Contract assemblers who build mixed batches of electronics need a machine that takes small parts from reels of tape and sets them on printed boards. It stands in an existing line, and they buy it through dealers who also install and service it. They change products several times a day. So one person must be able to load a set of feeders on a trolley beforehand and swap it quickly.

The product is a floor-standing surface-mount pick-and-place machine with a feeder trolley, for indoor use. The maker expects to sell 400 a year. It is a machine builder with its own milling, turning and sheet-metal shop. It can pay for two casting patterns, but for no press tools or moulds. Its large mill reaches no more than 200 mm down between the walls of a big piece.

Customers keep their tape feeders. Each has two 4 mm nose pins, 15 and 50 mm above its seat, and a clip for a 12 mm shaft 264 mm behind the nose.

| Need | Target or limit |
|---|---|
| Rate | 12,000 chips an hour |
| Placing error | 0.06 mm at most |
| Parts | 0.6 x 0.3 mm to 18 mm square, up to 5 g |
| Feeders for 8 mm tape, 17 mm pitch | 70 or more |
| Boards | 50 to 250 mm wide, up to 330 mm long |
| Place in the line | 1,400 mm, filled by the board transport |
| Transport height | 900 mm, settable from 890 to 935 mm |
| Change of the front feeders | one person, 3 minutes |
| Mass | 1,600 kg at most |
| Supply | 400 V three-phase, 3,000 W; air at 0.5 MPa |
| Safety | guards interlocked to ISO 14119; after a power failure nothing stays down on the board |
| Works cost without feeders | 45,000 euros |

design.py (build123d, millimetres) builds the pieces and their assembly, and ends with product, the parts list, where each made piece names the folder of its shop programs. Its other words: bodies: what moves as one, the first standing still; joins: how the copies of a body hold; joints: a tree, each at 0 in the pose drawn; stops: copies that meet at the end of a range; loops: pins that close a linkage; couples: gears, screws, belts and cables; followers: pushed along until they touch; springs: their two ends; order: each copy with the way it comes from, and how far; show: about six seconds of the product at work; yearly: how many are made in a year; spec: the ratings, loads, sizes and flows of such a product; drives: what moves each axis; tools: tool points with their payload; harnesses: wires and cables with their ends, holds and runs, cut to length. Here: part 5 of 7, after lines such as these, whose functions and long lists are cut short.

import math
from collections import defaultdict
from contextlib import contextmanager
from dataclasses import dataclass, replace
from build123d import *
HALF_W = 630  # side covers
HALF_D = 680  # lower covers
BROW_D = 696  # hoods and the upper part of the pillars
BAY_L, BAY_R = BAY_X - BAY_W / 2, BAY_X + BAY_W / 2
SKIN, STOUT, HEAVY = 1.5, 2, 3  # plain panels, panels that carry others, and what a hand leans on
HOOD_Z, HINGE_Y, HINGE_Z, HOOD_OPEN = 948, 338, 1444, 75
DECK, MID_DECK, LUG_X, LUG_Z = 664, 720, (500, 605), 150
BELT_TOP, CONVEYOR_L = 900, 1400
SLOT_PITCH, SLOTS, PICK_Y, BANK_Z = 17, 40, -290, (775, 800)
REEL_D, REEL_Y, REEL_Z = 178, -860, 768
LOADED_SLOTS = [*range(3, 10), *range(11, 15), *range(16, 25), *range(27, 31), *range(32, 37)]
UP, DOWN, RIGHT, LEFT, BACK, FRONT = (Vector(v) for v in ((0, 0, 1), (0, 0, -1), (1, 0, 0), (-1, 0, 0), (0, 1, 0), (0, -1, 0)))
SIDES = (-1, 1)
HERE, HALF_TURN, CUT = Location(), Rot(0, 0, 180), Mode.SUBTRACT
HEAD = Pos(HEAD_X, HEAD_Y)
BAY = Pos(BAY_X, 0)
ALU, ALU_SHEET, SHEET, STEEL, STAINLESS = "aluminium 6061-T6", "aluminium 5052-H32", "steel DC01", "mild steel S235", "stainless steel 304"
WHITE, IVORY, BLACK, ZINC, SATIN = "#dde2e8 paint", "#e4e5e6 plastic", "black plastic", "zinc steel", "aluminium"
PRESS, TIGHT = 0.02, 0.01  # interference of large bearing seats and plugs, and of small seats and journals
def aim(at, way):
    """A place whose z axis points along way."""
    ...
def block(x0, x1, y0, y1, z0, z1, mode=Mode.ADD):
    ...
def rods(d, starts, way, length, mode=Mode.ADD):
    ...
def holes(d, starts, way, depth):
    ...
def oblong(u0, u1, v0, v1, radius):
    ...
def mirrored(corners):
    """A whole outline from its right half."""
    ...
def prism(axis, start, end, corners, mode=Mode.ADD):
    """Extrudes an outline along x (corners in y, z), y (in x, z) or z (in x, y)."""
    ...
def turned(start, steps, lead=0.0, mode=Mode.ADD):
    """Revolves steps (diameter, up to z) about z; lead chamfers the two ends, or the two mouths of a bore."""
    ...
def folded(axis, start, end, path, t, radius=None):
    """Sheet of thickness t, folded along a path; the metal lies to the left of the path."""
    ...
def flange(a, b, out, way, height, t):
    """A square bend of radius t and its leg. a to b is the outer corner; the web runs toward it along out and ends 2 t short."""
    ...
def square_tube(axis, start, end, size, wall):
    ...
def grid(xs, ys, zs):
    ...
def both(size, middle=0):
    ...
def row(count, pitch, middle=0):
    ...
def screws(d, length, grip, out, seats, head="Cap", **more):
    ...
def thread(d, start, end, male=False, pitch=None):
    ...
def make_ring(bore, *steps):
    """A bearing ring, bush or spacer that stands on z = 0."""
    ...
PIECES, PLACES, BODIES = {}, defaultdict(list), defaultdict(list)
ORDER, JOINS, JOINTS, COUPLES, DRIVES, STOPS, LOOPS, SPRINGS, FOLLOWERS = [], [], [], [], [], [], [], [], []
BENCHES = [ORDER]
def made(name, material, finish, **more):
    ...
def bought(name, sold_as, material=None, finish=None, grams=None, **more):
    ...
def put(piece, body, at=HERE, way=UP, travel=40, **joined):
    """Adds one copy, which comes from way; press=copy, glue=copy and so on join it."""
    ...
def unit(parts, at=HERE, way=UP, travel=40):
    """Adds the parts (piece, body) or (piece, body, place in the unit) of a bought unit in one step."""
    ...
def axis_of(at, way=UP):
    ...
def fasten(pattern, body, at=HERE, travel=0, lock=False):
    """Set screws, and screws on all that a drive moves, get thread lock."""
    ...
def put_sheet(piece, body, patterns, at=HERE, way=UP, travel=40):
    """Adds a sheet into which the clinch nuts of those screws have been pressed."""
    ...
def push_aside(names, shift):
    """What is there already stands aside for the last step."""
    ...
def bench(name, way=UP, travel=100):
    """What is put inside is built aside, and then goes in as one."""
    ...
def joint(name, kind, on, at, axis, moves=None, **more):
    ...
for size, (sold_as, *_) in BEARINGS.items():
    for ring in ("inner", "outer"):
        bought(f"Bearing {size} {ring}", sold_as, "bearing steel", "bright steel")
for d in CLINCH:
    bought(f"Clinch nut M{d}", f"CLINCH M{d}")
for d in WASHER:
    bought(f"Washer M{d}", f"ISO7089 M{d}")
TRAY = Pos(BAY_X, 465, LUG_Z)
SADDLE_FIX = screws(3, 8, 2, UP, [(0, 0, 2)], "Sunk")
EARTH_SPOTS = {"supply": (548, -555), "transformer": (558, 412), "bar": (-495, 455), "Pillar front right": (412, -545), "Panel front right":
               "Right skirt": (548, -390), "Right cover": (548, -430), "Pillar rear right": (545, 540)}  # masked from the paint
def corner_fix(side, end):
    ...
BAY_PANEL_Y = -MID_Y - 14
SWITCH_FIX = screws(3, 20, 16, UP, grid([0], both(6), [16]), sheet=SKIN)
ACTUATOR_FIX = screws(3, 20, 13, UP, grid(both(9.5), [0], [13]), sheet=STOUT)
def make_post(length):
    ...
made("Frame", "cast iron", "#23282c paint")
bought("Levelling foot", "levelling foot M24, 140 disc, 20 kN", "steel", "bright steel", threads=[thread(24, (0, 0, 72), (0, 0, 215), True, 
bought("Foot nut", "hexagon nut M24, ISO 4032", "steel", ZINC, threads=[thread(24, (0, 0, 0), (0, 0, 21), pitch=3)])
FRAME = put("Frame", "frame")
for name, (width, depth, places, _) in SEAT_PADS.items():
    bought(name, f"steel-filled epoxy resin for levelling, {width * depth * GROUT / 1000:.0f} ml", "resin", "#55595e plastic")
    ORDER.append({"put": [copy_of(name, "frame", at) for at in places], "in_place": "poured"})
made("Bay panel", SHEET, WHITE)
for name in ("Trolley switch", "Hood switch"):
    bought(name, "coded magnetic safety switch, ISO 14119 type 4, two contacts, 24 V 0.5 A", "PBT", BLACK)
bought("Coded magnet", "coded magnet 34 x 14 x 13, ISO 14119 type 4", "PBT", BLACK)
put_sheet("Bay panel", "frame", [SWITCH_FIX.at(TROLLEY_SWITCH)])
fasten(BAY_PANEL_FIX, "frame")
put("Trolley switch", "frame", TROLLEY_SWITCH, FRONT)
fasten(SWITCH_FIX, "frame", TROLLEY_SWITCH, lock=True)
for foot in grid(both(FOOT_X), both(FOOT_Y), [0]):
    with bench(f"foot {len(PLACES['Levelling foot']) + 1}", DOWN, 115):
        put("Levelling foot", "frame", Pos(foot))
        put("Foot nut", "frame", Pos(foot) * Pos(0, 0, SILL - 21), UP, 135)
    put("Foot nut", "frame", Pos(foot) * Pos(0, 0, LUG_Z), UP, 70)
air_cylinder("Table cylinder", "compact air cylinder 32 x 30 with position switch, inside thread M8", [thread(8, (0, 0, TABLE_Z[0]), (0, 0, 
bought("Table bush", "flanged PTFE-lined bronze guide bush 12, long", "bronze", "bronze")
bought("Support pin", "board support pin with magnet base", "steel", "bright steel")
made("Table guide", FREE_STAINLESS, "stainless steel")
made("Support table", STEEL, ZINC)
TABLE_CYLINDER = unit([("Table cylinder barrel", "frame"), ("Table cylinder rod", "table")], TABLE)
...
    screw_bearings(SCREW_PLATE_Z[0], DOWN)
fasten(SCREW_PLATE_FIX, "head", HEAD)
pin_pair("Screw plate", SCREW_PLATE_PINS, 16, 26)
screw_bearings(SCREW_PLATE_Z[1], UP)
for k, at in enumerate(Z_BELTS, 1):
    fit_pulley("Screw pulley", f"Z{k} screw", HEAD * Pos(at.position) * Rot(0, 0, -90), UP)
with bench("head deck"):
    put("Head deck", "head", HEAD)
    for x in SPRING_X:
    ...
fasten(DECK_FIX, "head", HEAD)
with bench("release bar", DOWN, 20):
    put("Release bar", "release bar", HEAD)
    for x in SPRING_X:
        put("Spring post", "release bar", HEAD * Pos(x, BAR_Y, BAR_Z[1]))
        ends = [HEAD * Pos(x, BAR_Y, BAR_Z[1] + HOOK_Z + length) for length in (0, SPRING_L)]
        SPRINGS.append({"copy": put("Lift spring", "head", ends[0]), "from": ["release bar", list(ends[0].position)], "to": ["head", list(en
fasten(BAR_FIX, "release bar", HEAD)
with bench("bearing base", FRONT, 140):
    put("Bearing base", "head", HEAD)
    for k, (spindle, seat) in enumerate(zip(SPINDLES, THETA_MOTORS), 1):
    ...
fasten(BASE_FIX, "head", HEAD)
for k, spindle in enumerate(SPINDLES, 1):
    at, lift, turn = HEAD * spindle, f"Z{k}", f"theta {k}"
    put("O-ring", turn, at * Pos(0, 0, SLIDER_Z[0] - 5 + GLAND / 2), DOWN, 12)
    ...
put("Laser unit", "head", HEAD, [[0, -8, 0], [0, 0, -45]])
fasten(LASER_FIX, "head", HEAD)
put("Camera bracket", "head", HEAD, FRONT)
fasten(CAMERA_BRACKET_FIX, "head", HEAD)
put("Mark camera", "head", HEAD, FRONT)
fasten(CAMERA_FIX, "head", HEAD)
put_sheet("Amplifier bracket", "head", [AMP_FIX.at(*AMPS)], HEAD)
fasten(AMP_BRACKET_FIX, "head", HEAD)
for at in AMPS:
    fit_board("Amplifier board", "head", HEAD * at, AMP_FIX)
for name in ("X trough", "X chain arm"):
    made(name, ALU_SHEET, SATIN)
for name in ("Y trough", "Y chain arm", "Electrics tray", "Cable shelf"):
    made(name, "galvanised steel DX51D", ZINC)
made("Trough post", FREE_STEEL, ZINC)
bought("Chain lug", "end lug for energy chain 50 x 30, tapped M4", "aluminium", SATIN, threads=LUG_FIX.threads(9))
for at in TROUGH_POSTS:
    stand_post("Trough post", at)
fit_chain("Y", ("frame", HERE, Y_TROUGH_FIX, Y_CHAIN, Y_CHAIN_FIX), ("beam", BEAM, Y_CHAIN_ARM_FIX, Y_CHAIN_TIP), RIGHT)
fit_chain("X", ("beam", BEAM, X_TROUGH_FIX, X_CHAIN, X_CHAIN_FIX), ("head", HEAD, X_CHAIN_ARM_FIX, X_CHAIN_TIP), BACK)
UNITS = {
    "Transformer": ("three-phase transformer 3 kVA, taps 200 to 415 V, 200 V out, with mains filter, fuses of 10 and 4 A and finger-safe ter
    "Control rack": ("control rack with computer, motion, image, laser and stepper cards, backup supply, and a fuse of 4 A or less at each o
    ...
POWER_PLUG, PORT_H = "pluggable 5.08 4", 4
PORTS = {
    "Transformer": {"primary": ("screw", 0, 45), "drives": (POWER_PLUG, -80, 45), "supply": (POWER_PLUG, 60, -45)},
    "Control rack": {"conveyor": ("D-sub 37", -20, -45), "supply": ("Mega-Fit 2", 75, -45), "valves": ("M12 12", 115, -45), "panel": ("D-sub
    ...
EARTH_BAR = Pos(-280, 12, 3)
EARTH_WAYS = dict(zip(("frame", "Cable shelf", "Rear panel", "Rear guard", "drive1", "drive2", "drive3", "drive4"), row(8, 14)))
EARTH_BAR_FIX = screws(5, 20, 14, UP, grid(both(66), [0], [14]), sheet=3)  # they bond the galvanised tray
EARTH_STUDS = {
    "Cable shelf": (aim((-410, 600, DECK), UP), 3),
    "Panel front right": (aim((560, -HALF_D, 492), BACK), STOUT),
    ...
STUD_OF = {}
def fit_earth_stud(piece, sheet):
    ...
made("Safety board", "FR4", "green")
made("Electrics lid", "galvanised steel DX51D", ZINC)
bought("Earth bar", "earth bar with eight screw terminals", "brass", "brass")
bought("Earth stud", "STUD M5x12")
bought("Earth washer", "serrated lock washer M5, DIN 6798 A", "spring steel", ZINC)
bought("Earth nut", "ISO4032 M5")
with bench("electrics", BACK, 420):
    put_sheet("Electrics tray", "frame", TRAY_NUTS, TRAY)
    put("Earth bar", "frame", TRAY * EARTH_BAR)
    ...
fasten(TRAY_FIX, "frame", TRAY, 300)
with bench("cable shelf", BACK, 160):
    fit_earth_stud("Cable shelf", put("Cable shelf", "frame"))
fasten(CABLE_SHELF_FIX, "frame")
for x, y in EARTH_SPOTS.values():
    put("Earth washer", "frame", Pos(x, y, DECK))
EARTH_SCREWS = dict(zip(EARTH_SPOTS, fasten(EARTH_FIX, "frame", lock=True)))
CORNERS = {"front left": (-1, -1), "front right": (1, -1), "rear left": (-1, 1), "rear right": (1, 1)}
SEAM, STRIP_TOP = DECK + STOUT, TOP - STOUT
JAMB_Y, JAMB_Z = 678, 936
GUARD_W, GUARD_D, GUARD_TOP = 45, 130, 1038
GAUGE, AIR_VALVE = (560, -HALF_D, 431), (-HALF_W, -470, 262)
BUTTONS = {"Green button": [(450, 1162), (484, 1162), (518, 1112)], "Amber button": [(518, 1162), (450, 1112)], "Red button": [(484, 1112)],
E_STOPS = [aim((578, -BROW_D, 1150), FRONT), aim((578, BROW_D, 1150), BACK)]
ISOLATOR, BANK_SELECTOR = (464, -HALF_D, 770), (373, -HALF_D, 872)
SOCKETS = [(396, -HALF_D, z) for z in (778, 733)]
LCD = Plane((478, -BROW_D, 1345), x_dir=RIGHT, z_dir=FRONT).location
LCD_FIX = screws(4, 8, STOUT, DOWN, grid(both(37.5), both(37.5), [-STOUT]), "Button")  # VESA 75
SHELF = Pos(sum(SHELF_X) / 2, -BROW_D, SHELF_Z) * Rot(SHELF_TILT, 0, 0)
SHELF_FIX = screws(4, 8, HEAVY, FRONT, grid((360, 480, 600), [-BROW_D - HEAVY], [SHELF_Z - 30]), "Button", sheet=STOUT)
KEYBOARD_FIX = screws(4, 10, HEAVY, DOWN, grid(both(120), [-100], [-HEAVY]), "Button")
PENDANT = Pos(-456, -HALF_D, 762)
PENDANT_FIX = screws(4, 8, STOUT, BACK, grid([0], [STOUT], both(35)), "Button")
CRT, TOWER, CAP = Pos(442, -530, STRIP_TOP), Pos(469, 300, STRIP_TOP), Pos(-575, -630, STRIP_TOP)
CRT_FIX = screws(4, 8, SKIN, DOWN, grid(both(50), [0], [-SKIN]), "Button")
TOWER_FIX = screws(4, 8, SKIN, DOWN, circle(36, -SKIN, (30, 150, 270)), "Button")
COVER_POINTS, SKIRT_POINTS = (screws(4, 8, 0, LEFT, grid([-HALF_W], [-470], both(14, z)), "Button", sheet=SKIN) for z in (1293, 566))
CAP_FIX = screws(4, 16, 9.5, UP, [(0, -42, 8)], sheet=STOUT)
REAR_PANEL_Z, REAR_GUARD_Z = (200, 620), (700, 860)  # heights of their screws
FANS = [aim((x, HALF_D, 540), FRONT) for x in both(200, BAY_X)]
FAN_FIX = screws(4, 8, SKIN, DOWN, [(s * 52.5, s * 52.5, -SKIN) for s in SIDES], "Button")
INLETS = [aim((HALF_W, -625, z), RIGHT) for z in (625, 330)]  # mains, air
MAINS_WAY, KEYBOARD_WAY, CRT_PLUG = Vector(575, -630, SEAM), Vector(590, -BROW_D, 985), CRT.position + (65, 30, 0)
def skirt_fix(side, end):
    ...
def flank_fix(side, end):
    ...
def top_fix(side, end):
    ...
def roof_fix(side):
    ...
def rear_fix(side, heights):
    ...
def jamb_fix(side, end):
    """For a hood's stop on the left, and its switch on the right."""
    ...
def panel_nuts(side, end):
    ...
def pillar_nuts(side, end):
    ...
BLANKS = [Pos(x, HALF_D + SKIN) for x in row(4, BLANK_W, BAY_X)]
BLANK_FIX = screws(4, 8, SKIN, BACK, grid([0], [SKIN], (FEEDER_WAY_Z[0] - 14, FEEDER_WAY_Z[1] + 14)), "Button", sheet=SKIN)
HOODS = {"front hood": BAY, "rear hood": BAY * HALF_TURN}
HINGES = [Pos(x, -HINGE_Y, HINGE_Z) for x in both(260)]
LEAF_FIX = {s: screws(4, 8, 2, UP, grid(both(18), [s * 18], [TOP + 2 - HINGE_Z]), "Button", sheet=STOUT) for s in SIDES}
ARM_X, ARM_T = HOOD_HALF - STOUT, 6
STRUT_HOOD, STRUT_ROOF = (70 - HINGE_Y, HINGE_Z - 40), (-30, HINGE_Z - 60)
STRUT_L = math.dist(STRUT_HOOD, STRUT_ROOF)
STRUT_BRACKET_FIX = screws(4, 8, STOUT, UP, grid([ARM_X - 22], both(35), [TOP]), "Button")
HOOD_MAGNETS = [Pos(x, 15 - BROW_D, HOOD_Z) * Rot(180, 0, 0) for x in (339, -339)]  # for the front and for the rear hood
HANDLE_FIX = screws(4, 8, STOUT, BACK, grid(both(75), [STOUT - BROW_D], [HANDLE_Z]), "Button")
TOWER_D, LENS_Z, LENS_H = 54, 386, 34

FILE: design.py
def make_grommet(hole, bore):
    return make_ring(bore, (hole + 5, 1.5), (hole, 1.5 + STOUT), (hole + 5, 3 + STOUT))


PANEL_NUTS = {16: (1, 19), 22: (1.5, 27), 40: (1.5, 46)}  # thread: pitch, across flats


def panel_unit(name, sold_as, hole, finish, material="PC"):
    bought(name, sold_as, material, finish, threads=[thread(hole, (0, 0, 0), (0, 0, -12), True, PANEL_NUTS[hole][0])])


def fit_in_panel(name, at, wall, *others):
    names = unit([(piece, "frame") for piece in (name, *others)], at, axis_of(at), 70)
    put(f"Panel nut M{PIECES[name]['threads'][0]['d']}", "frame", at * Pos(0, 0, -wall - 4), -axis_of(at), 12)
    return names[0]


for corner in CORNERS:
    made(f"Panel {corner}", SHEET, WHITE)
    made(f"Pillar {corner}", SHEET, WHITE)

for name in ("Left skirt", "Right skirt", "Left cover", "Right cover", "Side guard", "Belt guard", "Rear panel", "Rear guard", "Slot blank", "Roof", "Hood", "Keyboard shelf"):
    made(name, SHEET, WHITE)
made("Roof cap", ALU, "#eef0f3 paint")
made("Window", "acrylic", "clear")
bought("Window tape", "double-sided foam bonding tape 13 x 1", "foam", "#8d9094 rubber")
made("Hood handle", "aluminium 6063-T6", "#9aa6b8 anodised aluminium")
made("Hood arm", STEEL, WHITE)
made("Hood stop", ALU, SATIN)
made("Strut bracket", STEEL, ZINC)
bought("Mains grommet", "open grommet, groove 25, bore 19", "rubber", "black rubber")
bought("Keyboard grommet", "open grommet, groove 16, bore 12", "rubber", "#c9ccd0 rubber")
for name in ("Hinge roof leaf", "Hinge hood leaf"):
    bought(name, "butt hinge 60 x 52", "stainless steel", "stainless steel")
STRUT = "gas spring 6/15, stroke 100, length 330, 200 N, eyes on studs"
bought("Gas spring tube", STRUT, "steel", "black paint", 110)
bought("Gas spring rod", STRUT, "steel", "chrome")
bought("Gas spring stud", STRUT, "steel", ZINC, threads=[thread(6, (0, 0, 0), (0, 0, -ARM_T), True)])
bought("LCD housing", "12 inch LCD monitor, 24 V", "ABS", IVORY, 2400, threads=LCD_FIX.threads(8))
bought("LCD screen", PIECES["LCD housing"]["bought"], "glass", "#9fd3de plastic")
bought("CRT housing", "9 inch CRT vision monitor on a swivel stand", "ABS", IVORY, 5500, threads=CRT_FIX.threads(8))
bought("CRT screen", PIECES["CRT housing"]["bought"], "glass", "#1f5a54 plastic")
bought("Tower pole", "signal tower, three LED tiers, 24 V", "ABS", IVORY, threads=TOWER_FIX.threads(8))
LENSES = {"Green lens": "#22c58b plastic", "Amber lens": "#f5b81c plastic", "Red lens": "#e8264a plastic"}
for name, finish in LENSES.items():
    bought(name, PIECES["Tower pole"]["bought"], "PC", finish)
bought("Keyboard", "compact keyboard with trackball", "ABS", IVORY, 600, threads=KEYBOARD_FIX.threads(8))
bought("Feeder switch box", "switch box with one push button", "ABS", "#97a59b plastic", threads=PENDANT_FIX.threads(8))
bought("Fan", "fan 120 x 25, 24 V 4 W", "PBT", BLACK, threads=FAN_FIX.threads(8))
for name, finish in zip(BUTTONS, ("#14502f plastic", "#e39a22 plastic", "#d81f34 plastic", BLACK)):
    panel_unit(name, f"panel push button 16 mm, {name.split()[0].lower()}, 1 NO", 16, finish)
panel_unit("Emergency stop", "mushroom emergency stop for a 22 mm hole, 32 head, 2 NC", 22, "#e0283c plastic")
bought("Stop plate", "emergency stop backing plate 56", "PVC", "#f3d21f plastic")
panel_unit("Isolator", "main switch with breaker, 3 poles, 415 V 10 A, one-hole mounting, in a terminal enclosure IP54", 22, BLACK)
bought("Isolator box", PIECES["Isolator"]["bought"], "PC V0", "#b9bcc0 plastic")
panel_unit("Bank selector", "selector switch 16 mm, green", 16, "#18b27c plastic")
panel_unit("Trolley socket", "circular panel socket M16, 8 pins", 16, "black paint", "zinc")
panel_unit("Trolley coupling", "bulkhead quick coupling M16, for 6 mm hose", 16, "black paint", "brass")
panel_unit("Air valve", "air shut-off valve with filter, regulator and pressure switch, panel mounting", 22, BLACK, "aluminium")
panel_unit("Pressure gauge", "panel pressure gauge 50, 1 MPa", 40, "#3c4650 paint", "aluminium")
bought("Gauge dial", PIECES["Pressure gauge"]["bought"], "aluminium", "white paint")
panel_unit("Mains inlet", "cord gland M22 with terminals, 4 poles, 415 V 16 A", 22, "#b9bcc0 plastic", "PA6")
panel_unit("Air inlet", "bulkhead push-in fitting M22, for 8 mm hose", 22, "nickel", "brass")
for d, (pitch, _) in PANEL_NUTS.items():
    bought(f"Panel nut M{d}", f"panel nut M{d} x {pitch}", "brass", "nickel", threads=[thread(d, (0, 0, 0), (0, 0, 4), pitch=pitch)])

for corner, (side, end) in CORNERS.items():
    with bench(f"panel {corner}", BACK * end, 120):
        panel = put_sheet(f"Panel {corner}", "frame", panel_nuts(side, end))
        if corner == "front right":
            fit_earth_stud("Panel front right", panel)
            fit_in_panel("Pressure gauge", aim(GAUGE, FRONT), STOUT, "Gauge dial")
    with bench(f"pillar {corner}", BACK * end, 120):
        pillar = put_sheet(f"Pillar {corner}", "frame", pillar_nuts(side, end))
        if side > 0:
            put("Hood switch", "frame", Plane((BAY_R, end * JAMB_Y, JAMB_Z), x_dir=BACK, z_dir=LEFT).location, LEFT)
        else:
            put("Hood stop", "frame", Pos(0, end * JAMB_Y), RIGHT)
        fasten(jamb_fix(side, end), "frame", lock=True)
        if side > 0:
            fit_earth_stud(f"Pillar {corner}", pillar)
            put("Stop plate", "frame", E_STOPS[end > 0], BACK * end)
            fit_in_panel("Emergency stop", E_STOPS[end > 0] * Pos(0, 0, 1), STOUT + 1)
        if corner == "front left":
            put("Feeder switch box", "frame", PENDANT, FRONT)
            fasten(PENDANT_FIX, "frame", PENDANT)
        if corner == "front right":
            for name, spots in BUTTONS.items():
                for x, z in spots:
                    fit_in_panel(name, aim((x, -BROW_D, z), FRONT), STOUT)
            for name, spot in (("Isolator", ISOLATOR), ("Bank selector", BANK_SELECTOR), *zip(("Trolley socket", "Trolley coupling"), SOCKETS)):
                fit_in_panel(name, aim(spot, FRONT), STOUT)
            put("Isolator box", "frame", Pos(ISOLATOR), BACK, press="Isolator-1")
            put("Keyboard grommet", "frame", aim(KEYBOARD_WAY + FRONT * 1.5, BACK), FRONT, 10)
            unit([("LCD housing", "frame"), ("LCD screen", "frame")], LCD, FRONT)
            fasten(LCD_FIX, "frame", LCD)
            put("Keyboard shelf", "frame", HERE, FRONT)
            fasten(SHELF_FIX, "frame")
            put("Keyboard", "frame", SHELF, UP, 25)
            fasten(KEYBOARD_FIX, "frame", SHELF)
    fasten(corner_fix(side, end), "frame")
put("Mains grommet", "frame", Pos(MAINS_WAY + DOWN * 1.5), UP, 10)
put("Head cover", "head", HEAD, FRONT, 60)
for pattern in COVER_FIXES:
    fasten(pattern, "head", HEAD)
put("Head guard", "head", HEAD, DOWN, 15)
fasten(GUARD_FIX, "head", HEAD)
for side, hand in zip(SIDES, ("Left", "Right")):
    with bench(f"{hand} skirt", RIGHT * side):
        if side > 0:
            fit_earth_stud("Right skirt", put("Right skirt", "frame"))
        else:
            put_sheet("Left skirt", "frame", [SKIRT_POINTS])
            fasten(SKIRT_POINTS, "frame")
        for name, at in [("Air valve", aim(AIR_VALVE, LEFT))] if side < 0 else zip(("Mains inlet", "Air inlet"), INLETS):
            fit_in_panel(name, at, SKIN)
    with bench(f"{hand} cover", [[0, 0, 3], [side * 330, 0, 0]]):
        cover = put_sheet(f"{hand} cover", "frame", [roof_fix(side)] + [COVER_POINTS] * (side < 0))
        guard = Plane((side * (HALF_W + GUARD_W), GUARD_D / 2 + 4 - HALF_D, (GUARD_TOP + SEAM + 4) / 2), x_dir=BACK, z_dir=LEFT * side).location
        put("Side guard", "frame", guard, RIGHT * side, weld=cover)  # TIG stitches
        if side < 0:
            put("Belt guard", "frame", HERE, RIGHT, weld=cover)
            fasten(COVER_POINTS, "frame")
        else:
            fit_earth_stud("Right cover", cover)
            unit([("CRT housing", "frame"), ("CRT screen", "frame")], CRT)
            fasten(CRT_FIX, "frame", CRT)
            unit([("Tower pole", "frame"), *[(name, "frame", Pos(0, 0, LENS_Z + k * LENS_H)) for k, name in enumerate(LENSES)]], TOWER)
            fasten(TOWER_FIX, "frame", TOWER)
    for end in SIDES:
        for pattern in (skirt_fix, flank_fix, top_fix):
            fasten(pattern(side, end), "frame")
put("Roof cap", "frame", CAP)
fasten(CAP_FIX, "frame", CAP)
put("Electrics lid", "frame", BAY * HALF_TURN, BACK, 200)
fasten(LID_FIX, "frame", BAY * HALF_TURN)
with bench("rear guard", BACK):
    fit_earth_stud("Rear guard", put_sheet("Rear guard", "frame", [BLANK_FIX.at(*BLANKS)]))
    for at in BLANKS:
        put("Slot blank", "frame", at, BACK)
        fasten(BLANK_FIX, "frame", at)
with bench("rear panel", BACK):
    fit_earth_stud("Rear panel", put("Rear panel", "frame"))
    for at in FANS:
        put("Fan", "frame", at, FRONT)
        fasten(FAN_FIX, "frame", at)
for side in SIDES:
    fasten(rear_fix(side, REAR_PANEL_Z + REAR_GUARD_Z), "frame")
with bench("roof", UP, 520):
    put_sheet("Roof", "frame", [LEAF_FIX[1].at(*HINGES).at(*HOODS.values())])
    for at in HOODS.values():
        put("Strut bracket", "frame", at, DOWN)
        fasten(STRUT_BRACKET_FIX, "frame", at)
    for k, (name, at) in enumerate(HOODS.items(), 1):
        with bench(name, axis_of(at, FRONT), 450):
            hood = put_sheet("Hood", name, [LEAF_FIX[-1].at(*HINGES), ACTUATOR_FIX.at(HOOD_MAGNETS[k - 1])], at)
            put("Coded magnet", name, at * HOOD_MAGNETS[k - 1], DOWN)
            fasten(ACTUATOR_FIX, name, at * HOOD_MAGNETS[k - 1], lock=True)
            for s in SIDES:
                put("Hood arm", name, at * Pos(s * (ARM_X - ARM_T / 2), 0), axis_of(at, LEFT * s), weld=hood)  # MIG
            tape = put("Window tape", name, at, axis_of(at, BACK), glue=hood)
            put("Window", name, at, axis_of(at, BACK), glue=tape)
            put("Hood handle", name, at, axis_of(at, FRONT))
            fasten(HANDLE_FIX, name, at)
        for hinge in HINGES:
            unit([("Hinge roof leaf", "frame"), ("Hinge hood leaf", name)], at * hinge)
            fasten(LEAF_FIX[1], "frame", at * hinge)
            fasten(LEAF_FIX[-1], name, at * hinge)
        for s, hand in zip(SIDES, ("left", "right")):
            tube, rod, inward = f"{name} {hand} strut", f"{name} {hand} strut rod", LEFT * s
            start, tip = (Vector(s * (ARM_X - ARM_T - 10), *spot) for spot in (STRUT_ROOF, STRUT_HOOD))
            strut, far = at * Plane(start, x_dir=tip - start, z_dir=inward).location, Pos(STRUT_L, 0) * HALF_TURN
            parts = unit([("Gas spring tube", tube), ("Gas spring rod", rod, far), ("Gas spring stud", "frame", Pos(0, 0, -10)), ("Gas spring stud", name, far * Pos(0, 0, -10))], strut, axis_of(strut), 20)
            joint(tube, "hinge", "frame", strut, RIGHT)
            joint(rod, "slide", tube, strut, axis_of(strut, RIGHT), range=[-5, 92])
            LOOPS.append({"between": [rod, name], "at": list((strut * far).position), "axis": list(RIGHT)})
        joint(name, "hinge", "frame", at * HINGES[0], axis_of(at, LEFT), range=[0, HOOD_OPEN], holds_by=parts[:2])
        STOPS.append({"joint": name, "at": 0, "between": [hood, f"Hood stop-{k}"]})
for side in SIDES:
    fasten(roof_fix(side), "frame")


# ---------------------------------------------------------------- Tape feeders, which are sold as units; their linkage stays undrawn

LEVER_AT = (-620, 903)


def make_tape_feeder():
    nose, deck = BANK_Y[1], BANK_Z[1]
    with BuildPart() as feeder:
        prism("x", -5, 5, [(nose, deck), (nose, BELT_TOP - 2, 8), (-440, BELT_TOP - 2), (-560, 872), (-680, 872, 8), (-680, 820), (-600, 778), (LOCK_Y - 4, 778), (LOCK_Y - 4, deck)])
        holes(13.6, [(-5, LOCK_Y, LOCK_Z)], RIGHT, 10)
        prism("x", -5, 5, oblong(-520, -400, 820, 850, 10), CUT)
        block(-5, 5, *both(9, STRIKER_Y), deck, deck + 15, CUT)
        block(-4, 5, *both(6, STRIKER_Y), deck + 3, deck + 7)  # the feed lever's pad, which the bank's striker knocks up
        block(-7, 7, -400, nose - 6, BELT_TOP - 10, BELT_TOP + 1)  # tape cover
        block(-2, 2, *both(3, PICK_Y), BELT_TOP - 1, BELT_TOP + 1, CUT)  # pick window
        rods(56, [(-7, -320, 858)], RIGHT, 14)  # sprocket
        rods(50, [(-7, -585, 845)], RIGHT, 14)  # peeling wheel
        prism("x", 5, 7, [(-340, 852), (STRIKER_Y + 8, 803), (STRIKER_Y - 8, 803), (-570, 845), (-565, 855), (STRIKER_Y, 818), (-344, 864)])  # feed lever
        prism("x", -2, 2, [(-480, 880), (-500, 900), (LEVER_AT[0] + 10, LEVER_AT[1] + 4), (LEVER_AT[0] + 10, LEVER_AT[1] - 4), (-520, 878)])  # lock lever
        prism("x", -8.2, -7.2, [(-620, 860), (REEL_Y - 20, REEL_Z + 22, 12), (REEL_Y - 20, REEL_Z - 28, 12), (-620, 800)])  # reel holder
        block(-7.2, -5, -670, -620, 822, 840)
        rods(12.8, [(-7.2, REEL_Y, REEL_Z + 0.1)], RIGHT, 14)
        rods(3.95, grid([0], [nose], NOSE_PIN_Z), BACK, 8)
    return feeder.part


def make_feeder_lock_clip():
    with BuildPart() as clip:
        rods(13.6, [(-5, LOCK_Y, LOCK_Z)], RIGHT, 10)
        holes(11.96, [(-5, LOCK_Y, LOCK_Z)], RIGHT, 10)
        block(-5, 5, LOCK_Y + 2.5, LOCK_Y + 8, *both(8, LOCK_Z), CUT)
    return clip.part


def make_lever_grip():
    with BuildPart() as grip:
        prism("x", -6, 6, oblong(LEVER_AT[0] - 16, LEVER_AT[0] + 10, *both(9, LEVER_AT[1]), 4))
    return grip.part


def make_tape_reel():
    with BuildPart() as reel:
        turned(-7, [(REEL_D, -4.5), (60, 4.5), (REEL_D, 7)])
        holes(13, [(0, 0, -7)], UP, 14)  # EIA-481 hub
    return reel.part


def make_tape():
    r = REEL_D / 2 - 3
    with BuildPart() as tape:
        rods(2 * r, [(-4, REEL_Y, REEL_Z)], RIGHT, 8)
        prism("x", -4, 4, [(REEL_Y - 26, REEL_Z + r - 4.2), (-770, 880, 150), (-681, 873.5), (-681, 872.5), (-770, 879, 149), (REEL_Y - 26, REEL_Z + r - 5.2)])
        holes(60, [(-4, REEL_Y, REEL_Z)], RIGHT, 8)
    return tape.part


# ---------------------------------------------------------------- Trolley

TUBE, POST, CASTOR_H = 50, 40, 85
BASE_Y, LEG_Y, LEG_TOP, ARM_Z = (-945, -400), -895, 460, (592, 632)
BASE_TOP = CASTOR_H + TUBE
CASTOR_Y = (BASE_Y[0] + 20, BASE_Y[1] - 30)
LEG_FIX = screws(8, 20, 11, FRONT, grid([0], [-TUBE / 2 - 3], (295, 370)))
POST_AT = Pos(0, -1)  # the bolts draw the post against the leg's front wall
FLOOR_LOCKS = [Pos(x, BASE_Y[0], 0) for x in both(174)]
FLOOR_LOCK_FIX = screws(6, 12, 4, FRONT, grid(both(19), [-4], [CASTOR_H + TUBE / 2]))
BIN_HALF, BIN_Y, BIN_Z = 228, (-912, -420), (230, 543)
RUNNER, RUNNER_END = 20, BIN_Y[1] - 43
ARM_END = BAY_PANEL_Y - SWITCH_FIX.grip - 3
TROLLEY_MAGNET = Plane((-POST / 2, ARM_END - 17, 0), x_dir=BACK, z_dir=LEFT).location  # on the left arm
CHUTE, CHUTE_L, CHUTE_HALF = Pos(0, BIN_Y[1] - 15, 585) * Rot(41, 0, 0), 250, LEG_X - POST / 2
BOX_FRONT, BOX_HALF, BOX_Z = -962, LEG_X + POST / 2 + STOUT, (592, 744)
STRIP_FIX = screws(4, 8, STOUT, FRONT, grid(both(263), [BOX_FRONT], [668]), "Button", sheet=SKIN)
BAR_AT, HANDLE_X = (-1030, 632), 338
POST_PITCH = 25
POST_HOLES = row(7, POST_PITCH, 320)  # with the slots in the legs they suit any conveyor height from 865 to 960
ARM_WALL, CROSS_WALL = 5, 6
REST_FIX = screws(8, 16, ARM_WALL, DOWN, grid([0], (PROP_Y, REST_Y), [POST / 2 - ARM_WALL]))
JUNCTION_FIX = screws(4, 8, 3.5, BACK, grid([0], [3.5], both(41)), "Button")
JUNCTION = BAY * Pos(LEG_X, LEG_Y + TUBE / 2, 408)
LEVER_FIX = screws(5, 12, 7, UP, grid([0], both(14), [7]))


def box_fix(side):
    return screws(5, 8, STOUT, RIGHT * side, grid([side * BOX_HALF], (-935, -840), [sum(ARM_Z) / 2]))


def chute_fix(side):
    return screws(5, 8, SKIN, LEFT * side, grid([side * (CHUTE_HALF - SKIN)], (12, 34), [18]), "Button")


def handle_fix(side):
    return screws(8, 16, 5, RIGHT * side, [(side * (HANDLE_X + 5), y, z) for y, z in ((-912, 722), (-938, 660))])


def lever_seat(side):
    return Plane((side * (HANDLE_X + 5), -968, 690), x_dir=BACK * side, z_dir=RIGHT * side).location


def make_bank_cheek(side):
    x, front = side * (BANK_HALF + STOUT), -880
    with BuildPart() as cheek:
        prism("x", x, x - side * STOUT, [(-415, 777, 3), (-415, 830, 10), (-640, 900, 20), (front + 2 * STOUT, 878), (front + 2 * STOUT, 725), (-700, 777, 20)])
        flange((x, front, 725), (x, front, 878), FRONT, LEFT * side, 40, STOUT)
        prism("y", *both(3, front), [(x - side * 16, 725), (x - side * 41, 725), (x - side * 41, 790)], CUT)
        cheek_fix(side).clear()
    return cheek.part


def make_left_cheek():
    return make_bank_cheek(-1)


def make_right_cheek():
    return make_bank_cheek(1)


def make_base_tube():
    with BuildPart() as tube:
        square_tube("y", *BASE_Y, TUBE, 4)
        holes(10.5, grid([0], CASTOR_Y, [-TUBE / 2]), UP, 4)
    return tube.part


def make_cross_tube():
    with BuildPart() as tube:
        square_tube("x", *both(LEG_X - TUBE / 2), TUBE, CROSS_WALL)
        FLOOR_LOCK_FIX.at(*FLOOR_LOCKS).at(Pos(0, -BASE_Y[0] - TUBE / 2, -CASTOR_H - TUBE / 2)).tap(CROSS_WALL)
    return tube.part


def make_trolley_floor():
    with BuildPart() as floor:
        prism("z", BASE_TOP, BASE_TOP + 3, mirrored([(LEG_X - 36, BASE_Y[0] + 12), (LEG_X - 36, LEG_Y + 36, 5), (LEG_X + 45, LEG_Y + 36, 5), (LEG_X + 45, BASE_Y[1] - 10, 5)]))
    return floor.part


def make_trolley_leg():
    with BuildPart() as leg:
        square_tube("z", BASE_TOP, LEG_TOP, TUBE, 4)
        LEG_FIX.slots(UP, POST_PITCH)
        JUNCTION_FIX.at(Pos(0, TUBE / 2, JUNCTION.position.Z)).tap(4)
    return leg.part


def make_trolley_post():
    with BuildPart() as post:
        square_tube("z", 225, ARM_Z[0], POST, 4)
        holes(9, grid([0], [-POST / 2], POST_HOLES), BACK, 4)
        holes(14, [(0, -POST / 2, 534)], BACK, 4)
    return post.part


def make_nut_bar():
    y = 4 - POST / 2
    with BuildPart() as bar:
        block(-12.5, 12.5, y, y + 8, POST_HOLES[0] - 15, POST_HOLES[-1] + 15)
        holes(8, grid([0], [y], POST_HOLES), BACK, 8)
    return bar.part

def make_clamp_plate():
    with BuildPart() as plate:
        prism("y", -TUBE / 2 - 3, -TUBE / 2, oblong(-15, 15, 277, 388, 3))
        LEG_FIX.clear()
    return plate.part


def make_trolley_arm():
    with BuildPart() as arm:
        square_tube("y", BOX_FRONT + 8, ARM_END, POST, ARM_WALL)
        REST_FIX.clear()
        holes(15, grid([0], (PROP_Y, REST_Y), [-POST / 2]), UP, ARM_WALL)  # for those screws and their key
        holes(5, [(-POST / 2, seat.position.Y, 0) for seat in box_fix(1).seats], RIGHT, POST)
        holes(5, [(-POST / 2, seat.position.Y, seat.position.Z - sum(ARM_Z) / 2) for seat in chute_fix(1).at(CHUTE).seats], RIGHT, POST)
        ACTUATOR_FIX.at(TROLLEY_MAGNET).tap(ARM_WALL)
    return arm.part


def make_bank_rest():
    with BuildPart() as rest:
        turned(ARM_Z[1], [(REST_D, BANK_Z[0] - BANK_DROP), (16, BANK_Z[1] - BANK_DROP - 1)], 1)
        screws(8, 14, 0, DOWN, [(0, 0, ARM_Z[1])]).tap()
    return rest.part


def make_bank_prop():
    return make_post(BANK_Z[0] - OUTRIGGER_T - BANK_DROP - ARM_Z[1])


def make_tape_chute():
    """Takes the spent tape from under the bank's tape guide to the bin"""
    with BuildPart() as chute:
        block(*both(CHUTE_HALF - 2 * SKIN), 0, CHUTE_L, 0, SKIN)
        for s in SIDES:
            flange((s * CHUTE_HALF, 0, 0), (s * CHUTE_HALF, CHUTE_L - 40, 0), RIGHT * s, UP, 30, SKIN)
            chute_fix(s).clear()
    return chute.part


def make_bin_runner():
    with BuildPart() as runner:
        square_tube("y", LEG_Y - POST / 2 + 5, RUNNER_END, RUNNER, 2)
    return runner.part


def make_bin_stop():
    """On the runner's far end"""
    with BuildPart() as stop:
        prism("y", RUNNER_END, RUNNER_END + 3, oblong(*both(RUNNER / 2), -RUNNER / 2, RUNNER / 2 + 15, 3))
    return stop.part


def make_waste_bin():
    (y0, y1), (z0, z1), t = BIN_Y, BIN_Z, SKIN
    with BuildPart() as waste:
        folded("y", y0 + t, y1 - t, [(-BIN_HALF, z1 - t), (-BIN_HALF, z0), (BIN_HALF, z0), (BIN_HALF, z1 - t)], t)
        for s in SIDES:
            flange((s * (BIN_HALF - t), y0 + 45, z1 + t), (s * (BIN_HALF - t), y1 - 45, z1 + t), UP, RIGHT * s, 21, t)
    return waste.part


def make_bin_end():
    y, (z0, z1) = (BIN_Y[0] - BIN_Y[1]) / 2 + SKIN, BIN_Z
    with BuildPart() as end:
        block(-BIN_HALF, BIN_HALF, y - SKIN, y, z0, z1 - 2 * SKIN)
        flange((-BIN_HALF, y, z1), (BIN_HALF, y, z1), UP, FRONT, 20, SKIN)
    return end.part


def make_reel_box():
    (z0, z1), web = BOX_Z, BOX_HALF - 2 * STOUT
    with BuildPart() as box:
        block(-web, web, BOX_FRONT, BOX_FRONT + STOUT, z0, z1)
        prism("y", *both(3, BOX_FRONT), oblong(-243, 243, 630, 658, 3), CUT)
        for s in SIDES:
            flange((s * BOX_HALF, BOX_FRONT, z0), (s * BOX_HALF, BOX_FRONT, z1), RIGHT * s, BACK, 140, STOUT)
            box_fix(s).clear()
            handle_fix(s).clear()
        STRIP_FIX.clear()
    return box.part


def make_slot_strip():
    """Carries the slots' labels in the reel box's window."""
    y = BOX_FRONT + STOUT
    with BuildPart() as strip:
        prism("y", y, y + SKIN, mirrored([(274, 608, 3), (274, 679, 3), (252, 679, 3), (252, 626, 3), (202, 626, 3), (202, 648, 2)]))
        STRIP_FIX.clinch()
    return strip.part


def make_handle_arm():
    y, z = BAR_AT
    with BuildPart() as arm:
        prism("x", -2.5, 2.5, [(y - 26, z - 22, 18), (-930, z - 4, 20), (-890, 700, 20), (-890, 800, 12), (-925, 800, 20), (y - 26, z + 14, 18)])
        handle_fix(1).at(Pos(-HANDLE_X - 2.5, 0)).clear()
        holes(5, [(-2.5, seat.position.Y, seat.position.Z) for seat in LEVER_FIX.at(lever_seat(1)).seats], RIGHT, 5)
    return arm.part


def make_handle_boss():
    with BuildPart() as boss:
        turned(BOX_HALF - HANDLE_X, [(20, 0)], 0.5)
        screws(8, 12, 0, UP, [(0, 0, 0)]).tap()
    return boss.part


def make_handle_bar():
    return make_ring(28, (32, 2 * HANDLE_X))


def make_dock_lever(side):
    with BuildPart() as lever:
        prism("z", 0, 7, oblong(-12, 12, -24, 24, 4))
        rods(12, [(0, 0, 7)], UP, 8)
        prism("z", 15, 23, [(side * x, y, r) for x, y, r in ((45, 85, 5), (28, 92, 5), (-14, 5, 10), (-34, -44, 1), (-20, -44, 1), (12, -4, 10))])
        LEVER_FIX.clear(20)
    return lever.part


def make_dock_grip():
    with BuildPart() as grip:
        turned(0, [(24, 72)])
        fillet(grip.edges().group_by(Axis.Z)[-1], 9)
    return grip.part


def make_castor_fork():
    with BuildPart() as fork:
        turned(CASTOR_H - 12, [(46, CASTOR_H), (10, CASTOR_H + 14)])
        for x in both(15.5):
            prism("x", *both(1.5, x), [(15, CASTOR_H - 10), (-18, CASTOR_H - 10), (-32, 24, 6), (-12, 24, 6)])
        rods(8, [(-17, -20, 33)], RIGHT, 34)
    return fork.part


def make_castor_wheel():
    with BuildPart() as wheel:
        turned(-13.5, [(66, 13.5)])
        fillet(wheel.edges().filter_by(GeomType.CIRCLE), 6)
        holes(8.1, [(0, 0, -14)], UP, 28)
    return wheel.part


def make_floor_lock():
    with BuildPart() as lock:
        prism("y", -4, 0, oblong(-27, 27, 98, 205, 5))
        rods(22, [(0, -16, 100)], UP, 70)
        block(-6, 6, -10, -4, 100, 170)
        rods(11, [(0, -16, 60)], UP, 140)
        with Locations((0, -16, 50)):
            Cone(16, 12, 32)
        for x in both(11):
            prism("x", *both(2, x), [(-8, 165), (-8, 215), (-26, 246), (-34, 242), (-22, 210), (-22, 165)])  # toggle links
        prism("x", -13, 13, oblong(-40, -22, 236, 262, 5))  # pedal
        FLOOR_LOCK_FIX.clear()
    return lock.part


def make_junction_box():
    with BuildPart() as box:
        prism("y", 0, 32, oblong(-22, 22, -35, 35, 4))
        prism("y", 0, 3.5, oblong(-6, 6, -47, 47, 3))
        JUNCTION_FIX.clear()
    return box.part


def make_tube_plug():
    with BuildPart() as plug:
        prism("y", -3, 0, oblong(*both(TUBE / 2), *both(TUBE / 2), 5))
        prism("y", 0, 10, oblong(*both(TUBE / 2 - 4 + PRESS), *both(TUBE / 2 - 4 + PRESS), 2))
    return plug.part


for name in ("Left cheek", "Right cheek"):
    made(name, SHEET, "#2f5c40 paint")
for name in ("Base tube", "Cross tube", "Trolley floor", "Trolley leg", "Trolley post", "Nut bar", "Trolley arm", "Bin runner", "Bin stop", "Handle boss"):
    made(name, STEEL, WHITE)
for name in ("Waste bin", "Bin end", "Reel box", "Tape chute"):
    made(name, SHEET, WHITE)
made("Clamp plate", STEEL, ZINC)
made("Slot strip", "galvanised steel DX51D", ZINC)
for name in ("Handle arm", "Handle bar"):
    made(name, STAINLESS, "stainless steel")
bought("Tape feeder", "mechanical tape feeder 8 mm with reel holder and spring lock clip", "stainless steel", "#55595e paint", 1200)
bought("Feeder lock clip", PIECES["Tape feeder"]["bought"], "spring steel", "blackened steel", flexible=True)
for name, finish in (("Green lever grip", "#1fbf95 plastic"), ("Blue lever grip", "#a9c8ea plastic")):
    bought(name, PIECES["Tape feeder"]["bought"], "ABS", finish)
bought("Tape reel", "reel 178 of parts on 8 mm tape", "PS", "#e9edf2 plastic", prop=True)
for name, finish in (("Paper tape", "#f2f3f5 plastic"), ("Embossed tape", "#20262c plastic")):
    bought(name, PIECES["Tape reel"]["bought"], "PS", finish, prop=True)
bought("Castor fork", "stem castor 66, M10, 80 kg", "steel", ZINC, threads=[thread(10, (0, 0, CASTOR_H), (0, 0, CASTOR_H + 14), True)])
bought("Castor wheel", PIECES["Castor fork"]["bought"], "PA6", "#3d4b58 plastic")
bought("Castor nut", "ISO4032 M10")
bought("Floor lock", "push-pull toggle floor lock", "steel", "#a9c3d6 paint")
bought("Junction box", "junction box 70 x 44 x 32 with terminals, air union and lugs", "ABS", IVORY)
bought("Tube plug", "square tube plug 50 x 4", "LDPE", IVORY)
for hand in ("Left", "Right"):
    bought(f"{hand} dock lever", f"toggle docking clamp, {hand.lower()} hand", "steel", ZINC)
    bought(f"{hand} dock grip", f"toggle docking clamp, {hand.lower()} hand", "PVC", "#2b3d4f plastic")

with bench("trolley", FRONT, 900):
    with bench("trolley base"):  # MIG welded
        cross = put("Cross tube", "trolley", BAY * Pos(0, BASE_Y[0] + TUBE / 2, CASTOR_H + TUBE / 2))
        tubes = [put("Base tube", "trolley", BAY * Pos(s * LEG_X, 0, CASTOR_H + TUBE / 2), RIGHT * s, weld=cross) for s in SIDES]
        for s, tube in zip(SIDES, tubes):
            put("Trolley leg", "trolley", BAY * Pos(s * LEG_X, LEG_Y), weld=tube)
        floor = put("Trolley floor", "trolley", BAY, weld=cross)
        JOINS.extend([floor, tube, "weld"] for tube in tubes)
    for s, hand in zip(SIDES, ("left", "right")):
        side, leg = BAY * Pos(s * LEG_X, 0), BAY * Pos(s * LEG_X, LEG_Y)
        with bench(f"{hand} trolley upright", UP, 250):  # MIG welded
            post = put("Trolley post", "trolley", leg * POST_AT)
            put("Nut bar", "trolley", leg * POST_AT, DOWN, 190, weld=post)
            put("Trolley arm", "trolley", side * Pos(0, 0, sum(ARM_Z) / 2), weld=post)
            at = side * Pos(-s * (POST + RUNNER) / 2, 0, BIN_Z[1] - RUNNER / 2)
            put("Bin stop", "trolley", at, BACK, weld=put("Bin runner", "trolley", at, LEFT * s, weld=post))
        put("Clamp plate", "trolley", leg, FRONT)
        fasten(LEG_FIX, "trolley", leg)
        put("Bank rest", "trolley", side * Pos(0, REST_Y))
        put("Bank prop", "trolley", side * Pos(0, PROP_Y, ARM_Z[1]))
        fasten(REST_FIX, "trolley", side * Pos(0, 0, sum(ARM_Z) / 2), 60)
        for y, way in zip(CASTOR_Y, (-45, 45)):
            name, hub = f"castor {len(PLACES['Castor fork']) + 1}", aim((0, -20, 33), RIGHT)
            unit([("Castor fork", "trolley"), ("Castor wheel", name, hub)], side * Pos(0, y), DOWN, 20)  # the fork's swivel is left out
            put("Castor nut", "trolley", side * Pos(0, y, CASTOR_H + 4), [[0, 0, 12], [0, way, 0]])
            joint(name, "hinge", "trolley", side * Pos(0, y) * hub, RIGHT)
        put("Tube plug", "trolley", side * Pos(0, BASE_Y[0], CASTOR_H + TUBE / 2), FRONT, press=tubes[s > 0])  # its ribs are left off
    at = BAY * Pos(-LEG_X, 0, sum(ARM_Z) / 2) * TROLLEY_MAGNET
    put("Coded magnet", "trolley", at, LEFT)
    fasten(ACTUATOR_FIX, "trolley", at, lock=True)
    put("Tape chute", "trolley", BAY * CHUTE, UP, 60)
    for s in SIDES:
        fasten(chute_fix(s), "trolley", BAY * CHUTE)
    put("Junction box", "trolley", JUNCTION, BACK)
    fasten(JUNCTION_FIX, "trolley", JUNCTION)
    for at in FLOOR_LOCKS:
        put("Floor lock", "trolley", BAY * at, FRONT)
        fasten(FLOOR_LOCK_FIX, "trolley", BAY * at)
    with bench("reel box", FRONT, 150):  # TIG welded
        reel_box = put("Reel box", "trolley", BAY)
        for seat in (seat for s in SIDES for seat in handle_fix(s).at(BAY).seats):
            put("Handle boss", "trolley", seat * Pos(0, 0, -5), axis_of(seat), weld=reel_box)
        put_sheet("Slot strip", "trolley", [STRIP_FIX], BAY, BACK)
        fasten(STRIP_FIX, "trolley", BAY)
    for s in SIDES:
        fasten(box_fix(s), "trolley", BAY)
    with bench("handle", FRONT, 200):  # TIG welded
        bar = put("Handle bar", "trolley", BAY * aim((-HANDLE_X, *BAR_AT), RIGHT))
        for s in SIDES:
            put("Handle arm", "trolley", BAY * Pos(s * (HANDLE_X + 2.5), 0), RIGHT * s, weld=bar)
    for s, hand in zip(SIDES, ("Left", "Right")):
        fasten(handle_fix(s), "trolley", BAY)
        unit([(f"{hand} dock lever", "trolley"), (f"{hand} dock grip", "trolley", aim((-s * 27, -44, 19), FRONT))], BAY * lever_seat(s), RIGHT * s)
        fasten(LEVER_FIX, "trolley", BAY * lever_seat(s))
    with bench("front bank", UP, 150):
        build_bank("bank", BAY)
        for s, hand in zip(SIDES, ("Left", "Right")):
            put(f"{hand} cheek", "bank", BAY, RIGHT * s)
            fasten(cheek_fix(s), "bank", BAY)
            put("Outrigger", "bank", BAY * Pos(0, 0, BANK_Z[0] - OUTRIGGER_T / 2) * Rot(0, 180 * (s < 0), 0), DOWN)
        fasten(OUTRIGGER_FIX, "bank", BAY)
        for slot in LOADED_SLOTS:
            at = BAY * Pos(SLOT_X[slot], 0)
            with bench(f"feeder {slot + 1}", FRONT, 400):
                feeder, clip, _ = unit([("Tape feeder", "bank"), ("Feeder lock clip", "bank"), ("Blue lever grip" if 11 <= slot <= 18 else "Green lever grip", "bank")], at)
                reel, _ = unit([("Tape reel", "bank", aim((0, REEL_Y, REEL_Z), RIGHT)), ("Embossed tape" if 11 <= slot <= 19 else "Paper tape", "bank")], at, RIGHT, 20)
            JOINS.append([clip, "Lock shaft-2", "clamp"])  # the lock lever opens and shuts this jaw
            JOINS.append([reel, feeder, "rests"])  # the reel turns on its pin

push_aside([*BODIES["left lifter"], *BODIES["right lifter"]], DOWN * LIFT_STROKE)
with bench("waste bin", [[0, -30, 0], [0, 0, 37], [0, -560, 0]]):  # it comes out toward the operator, over the floor locks; TIG stitches
    waste = put("Waste bin", "trolley", BAY)
    JOINS.extend([waste, f"Bin runner-{k}", "rests"] for k in (1, 2))
    for turn in (HERE, HALF_TURN):
        put("Bin end", "trolley", BAY * Pos(0, sum(BIN_Y) / 2) * turn, axis_of(turn, FRONT), weld=waste)
# The trolley rolls freely on the floor with its bank let down, and only the dock guides lead it straight
joint("trolley", "slide", "frame", BAY * Pos(0, LEG_Y, CASTOR_H), FRONT, range=[0, 440], comes_out=True, after={"left lifter": -LIFT_STROKE, "right lifter": -LIFT_STROKE})
joint("bank", "slide", "trolley", BAY * Pos(LEG_X, REST_Y, BANK_Z[0]), UP, range=[-BANK_DROP, 0], lifts_off=True)
FOLLOWERS.append({"joint": "bank", "between": ["Feeder bank-2", "Locating pin-2"], "toward": -1})


# ---------------------------------------------------------------- Wiring and air
#
# 400 V, 3 phases, 4.5 A   cord > isolator with breaker > transformer
# Earth                    cord > frame; from screws of their own to the transformer, the five covers along the mains wires, and the
#                          earth bar on the tray; from that to each servo drive and its motor, the cable shelf, rear panel and rear guard
# 200 V, 3 phases, 8 A     transformer > contactors 1 and 2 in series > the four servo drives > power supply 2
# 24 V logic, 25 A         a second winding > power supply 1 > the rack's computer, monitors and sensors (18 A) and safety board (1 A)
# 24 V motors, 25 A        power supply 2 > the rack's outlets for the head (a 4 A fuse each), steppers, strikers and valves (18 A)
# Air, 0.5 MPa             inlet > shut-off valve > gauge and valve block > cylinders, strikers, and the head's ejectors
# X and Y motors           servo drives 1 to 4, one hybrid cable each; the scales' readers and limit switches go to drives 1, 3 and 4
# Z and theta motors       amplifier boards, J1 to J4, with their absolute encoders; ejectors and release valve J5 to J7; 24 V and CAN on J8
# Laser, camera, conveyor steppers and sensors, cylinder, feeder and pressure switches, console, monitors, tower, banks: cards of the control rack
# Stop buttons, hoods,     safety board J1 to J4 and J11, which drops both contactors (J5, J6), tells the rack (J7) and feeds the fans (J9, J10).
# trolley                  All motors and valves are then dead: the valve block dumps its air but for the lifters', and the springs lift the nozzles

# Free lengths of each harness, run by run
FREE_LENGTHS = {
    "Z motor 1": [175], "Z motor 2": [145], "Z motor 3": [145], "Z motor 4": [185], "Left theta motors": [37, 130, 215, 235],
    "Right theta motors": [52, 115, 310, 255], "Head valve 1": [195], "Head valve 2": [200], "Head valve 3": [125], "Head valve 4": [125],
    "Head valve 5": [135], "Vacuum hose 1": [230], "Vacuum hose 2": [190], "Vacuum hose 3": [155], "Vacuum hose 4": [120], "Release hose": [75],
    "Gantry": [202, 202, 242, 242, 278, 313, 253, 202, 202, 202, 145, 665, 250, 250, 680, 630, 285, 545, 245, 525, 210, 170, 435, 515, 485, 190, 620,
    230, 200, 205, 265, 455, 365, 450, 410, 450, 395, 505], "Y motor 1": [285, 695], "Y motor 2": [265, 710], "Conveyor": [165, 192, 202, 152, 184,
    303, 145, 85, 230, 255, 95, 390, 220, 190, 210, 95, 155, 105, 350, 205, 295, 220, 470, 225, 725], "Console and stops": [147, 348, 348, 348, 142,
    333, 260, 245, 320, 530, 585, 550, 180, 155, 105, 145, 165, 130, 245, 210, 370, 190, 505, 305, 485, 455, 470, 420, 450, 275, 440, 130, 560, 325,
    575, 105, 590, 340, 605], "Mains cord": [815], "Mains inlet": [155, 140, 190], "Mains to the transformer": [323, 323, 323, 252, 252, 220, 438,
    480, 64], "Pillar front right earth": [100], "Panel front right earth": [305], "Pillar rear right earth": [185], "Right skirt earth": [165],
    "Right cover earth": [110], "Tray earth": [565], "Cable shelf earth": [565], "Rear guard earth": [630], "Rear panel earth": [535],
    "Drive earth 1": [340], "Drive earth 2": [405], "Drive earth 3": [470], "Drive earth 4": [535], "Contactor feed": [345], "Contactor link": [225],
    "Drive feed 1": [325], "Drive bus 1": [315], "Drive feed 2": [220], "Drive bus 2": [195], "Drive feed 3": [220], "Drive bus 3": [195],
    "Drive feed 4": [220], "Drive bus 4": [195], "Supply feed": [555], "Rack feed": [350], "Motor supply feed": [495], "Motor feed": [660],
    "Valve cable": [390], "Contactor coil 1": [705], "Contactor coil 2": [615], "Safety status": [450], "Safety feed": [265], "Fan 1": [685],
    "Fan 2": [345], "Air line": [520], "Air supply": [242, 323, 343, 310, 465, 490, 140, 410, 410, 500, 990, 470, 800], "Cylinder hoses": [134, 290,
    185, 380, 435, 340, 270, 145, 700, 150, 680, 235, 700, 230, 685, 465, 705, 360, 690, 185, 695, 345, 155, 240, 235, 465, 360, 250, 245],
    "Rear bank cable": [320], "Rear bank hose": [550], "Trolley cable": [735], "Front bank cable": [585], "Trolley hose": [730],
    "Front bank hose": [570],
}
HARNESSES, MOUNT_H = [], 5
WIRE_D = {"AWG24": 1.4, "1.5": 3}
COLOURS = ("brown", "white", "blue", "black", "grey", "pink", "violet")


def make_tie_mount():
    with BuildPart() as mount:
        prism("z", 0, 1.5, oblong(-9.5, 9.5, -9.5, 9.5, 2))
        block(-4.5, 4.5, -3, 3, 1.5, MOUNT_H)
        block(-2.5, 2.5, -3, 3, 1.5, MOUNT_H - 1.5, CUT)
    return mount.part


def make_tie_saddle():
    with BuildPart() as saddle:
        prism("z", 0, MOUNT_H, oblong(-5, 5, -8, 8, 1))
        block(-2.5, 2.5, -8, 8, 2, MOUNT_H - 1.5, CUT)
        holes(7, [(0, 0, 2)], UP, MOUNT_H)
        SADDLE_FIX.clear()
    return saddle.part


def put_after(host, new, steps=ORDER):
    for k, other in enumerate(steps):
        if host in other.get("put", ()):
            steps[k + 1:k + 1] = new
        put_after(host, new, other.get("steps", []))


class Harness:
    """Collects one harness; its points are given from a datum."""

    def __init__(self, name, after, datum=HERE):
        self.name, self.after, self.datum = name, after, datum.position
        self.ends, self.holds, self.runs, self.wires, self.cables, self.lifts = {}, {}, [], [], [], {}

    def __enter__(self):
        return self

    def end(self, name, on, by, at, out, **more):
        self.ends[name] = ({"on": on} if on else {}) | {"by": by, "at": list(self.datum + at), "out": list(out), **more}

    def plug(self, name, board, ref):
        self.ends[name] = {"board": board, "ref": ref, "keyed": "numbered label"}

    def port(self, name, copy, port=None):
        """A socket on one of the tray's units; gives a point above it."""
        piece, k = copy.rsplit("-", 1)
        (x, y), (by, u, v) = UNITS[piece][-1][int(k) - 1], PORTS[piece][port or name]
        at = (TRAY * Pos(x + u, y + v, 3 + UNITS[piece][3] + PORT_H)).position - self.datum
        self.end(name, copy, by, at, UP, row=list(RIGHT), keyed="numbered label")
        return at + UP * 90

    def earth(self, spot, out):
        """A ring terminal under one of the frame's earth screws."""
        self.end("earth", EARTH_SCREWS[spot], "ring M5", (*EARTH_SPOTS[spot], DECK + 1), out, row=list(UP))

    def bar(self, way):
        """A terminal of the earth bar; gives a point above it."""
        at = (TRAY * EARTH_BAR * Pos(EARTH_WAYS[way], 0, EARTH_BAR_FIX.grip)).position
        self.end("bar", "Earth bar-1", "screw", at, UP)
        return at + UP * 190

    def stud(self, piece, out):
        at, wall = EARTH_STUDS[piece]
        self.end("stud", STUD_OF[piece], "ring M5", (at * Pos(0, 0, wall + 1)).position, out, row=list(axis_of(at)))

    def bond(self, start, *way):
        self.run(start, *way)
        self.cores(["PE"], start, way[-1], 0, MAINS_WIRE)

    def tie(self, name, host, spot, along, face=UP):
        """A cable tie on a mount, which is screwed to the frame and bonded to anything else."""
        body, seat = next(body for body, names in BODIES.items() if host in names), Plane(self.datum + spot, x_dir=along, z_dir=face).location
        BENCHES.append([])
        if host == FRAME:
            mount = put("Tie saddle", body, seat, face, 10)
            fasten(SADDLE_FIX, body, seat)
        else:
            mount = put("Tie mount", body, seat, face, 10, glue=host)
        put_after(host, BENCHES.pop())
        self.holds[name], self.lifts[name] = {"tie": mount, "at": self.datum + spot, "along": list(along)}, face

    def lane(self, name, host, spots, along, face=UP, **more):
        """Ties in a row, with the runs between them."""
        for k, spot in enumerate(spots, 1):
            self.tie(f"{name}{k}", host, spot, along, face)
            if k > 1:
                self.run(f"{name}{k - 1}", f"{name}{k}", **more)

    def run(self, start, *way, **more):
        *points, end = way
        length = FREE_LENGTHS[self.name][len(self.runs)]
        self.runs.append({"via": [start, length, *[list(self.datum + point) for point in points], end], **more})

    def cable(self, kind, d, start, end, amps=0, nets=()):
        load = {"cores": [[net, str(k), str(k), COLOURS[k - 1], amps] for k, net in enumerate(nets, 1)]} if nets else {"amps": amps} if amps else {}
        self.cables.append({"kind": kind, "d": d, "from": start, "to": end, **load})

    def hose(self, d, start, end):
        self.cable(f"PU hose {d}x{ {4: 2.5, 6: 4, 8: 5}[d]}", d, start, end)

    def cores(self, nets, start, end, amps, size="AWG24 flex"):
        """Single wires from the pins of one end to the next free pins of the other."""
        for k, net in enumerate(nets, 1):
            pin = 1 + sum(wire[2].startswith(end + ".") for wire in self.wires)
            self.wires.append([net, f"{start}.{k}", f"{end}.{pin}", f"{size} {'green-yellow' if net == 'PE' else COLOURS[k - 1]}", amps])

    def way(self, start, end, behind=None):
        if start == end:
            return [end]
        for a, b in ((run["via"][k], run["via"][-1 - k]) for run in self.runs for k in (0, -1)):
            if a == start and b != behind and (rest := self.way(b, end, a)):
                return [a, *rest]
        return []

    def __exit__(self, *error):
        lines = [(cable["d"], cable["from"], cable["to"]) for cable in self.cables]
        lines += [(WIRE_D[size.split()[0]], a.split(".")[0], b.split(".")[0]) for _, a, b, size, _ in self.wires]
        for name, hold in self.holds.items():
            sizes = [d for d, a, b in lines if name in self.way(a, b)]
            bundle = math.hypot(*sizes) * (1.2 if len(sizes) > 1 else 1)
            hold["at"] = list(hold["at"] + self.lifts[name] * (MOUNT_H + bundle / 2 + 0.2))
        for run in self.runs:
            if len(run) == 1 and sum({run["via"][0], run["via"][-1]} <= set(self.way(a, b)) for _, a, b in lines) > 3:
                run["cover"] = "ties"
        HARNESSES.append({key: getattr(self, key) for key in ("name", "after", "ends", "holds", "runs", "wires", "cables") if getattr(self, key)})


def jumper(name, first, second, kind, d, amps, *points):
    """A cable between two units on the tray."""
    with Harness(name, "@electrics") as h:
        a, b = h.port("a", *first), h.port("b", *second)
        h.run("a", *(points or [((a.X + b.X) / 2, (a.Y + b.Y) / 2, max(a.Z, b.Z))]), "b")
        h.cable(kind, d, "a", "b", amps)


def stop_nets(k):
    """Both loops, in and out, at the stop contact of that number from 0."""
    return [f"A{k}" if k else "+24V", f"A{k + 1}", f"B{k}" if k else "+24V", f"B{k + 1}"]


def servo_nets(k):
    return [f"U{k}", f"V{k}", f"W{k}", "+5V", "GND", f"CLOCK{k}", f"DATA{k}"]


bought("Tie saddle", "cable tie saddle 16 x 10, for an M3 screw", "PA6", "white plastic")
bought("Tie mount", "cable tie mount 19 x 19, bonded", "PA6", "white plastic")
HEAD_DONE, GANTRY_DONE, SIDES_ON = "X chain arm-1", "@pillar rear right", "@Right cover"
SHELF_TOP = DECK + 3
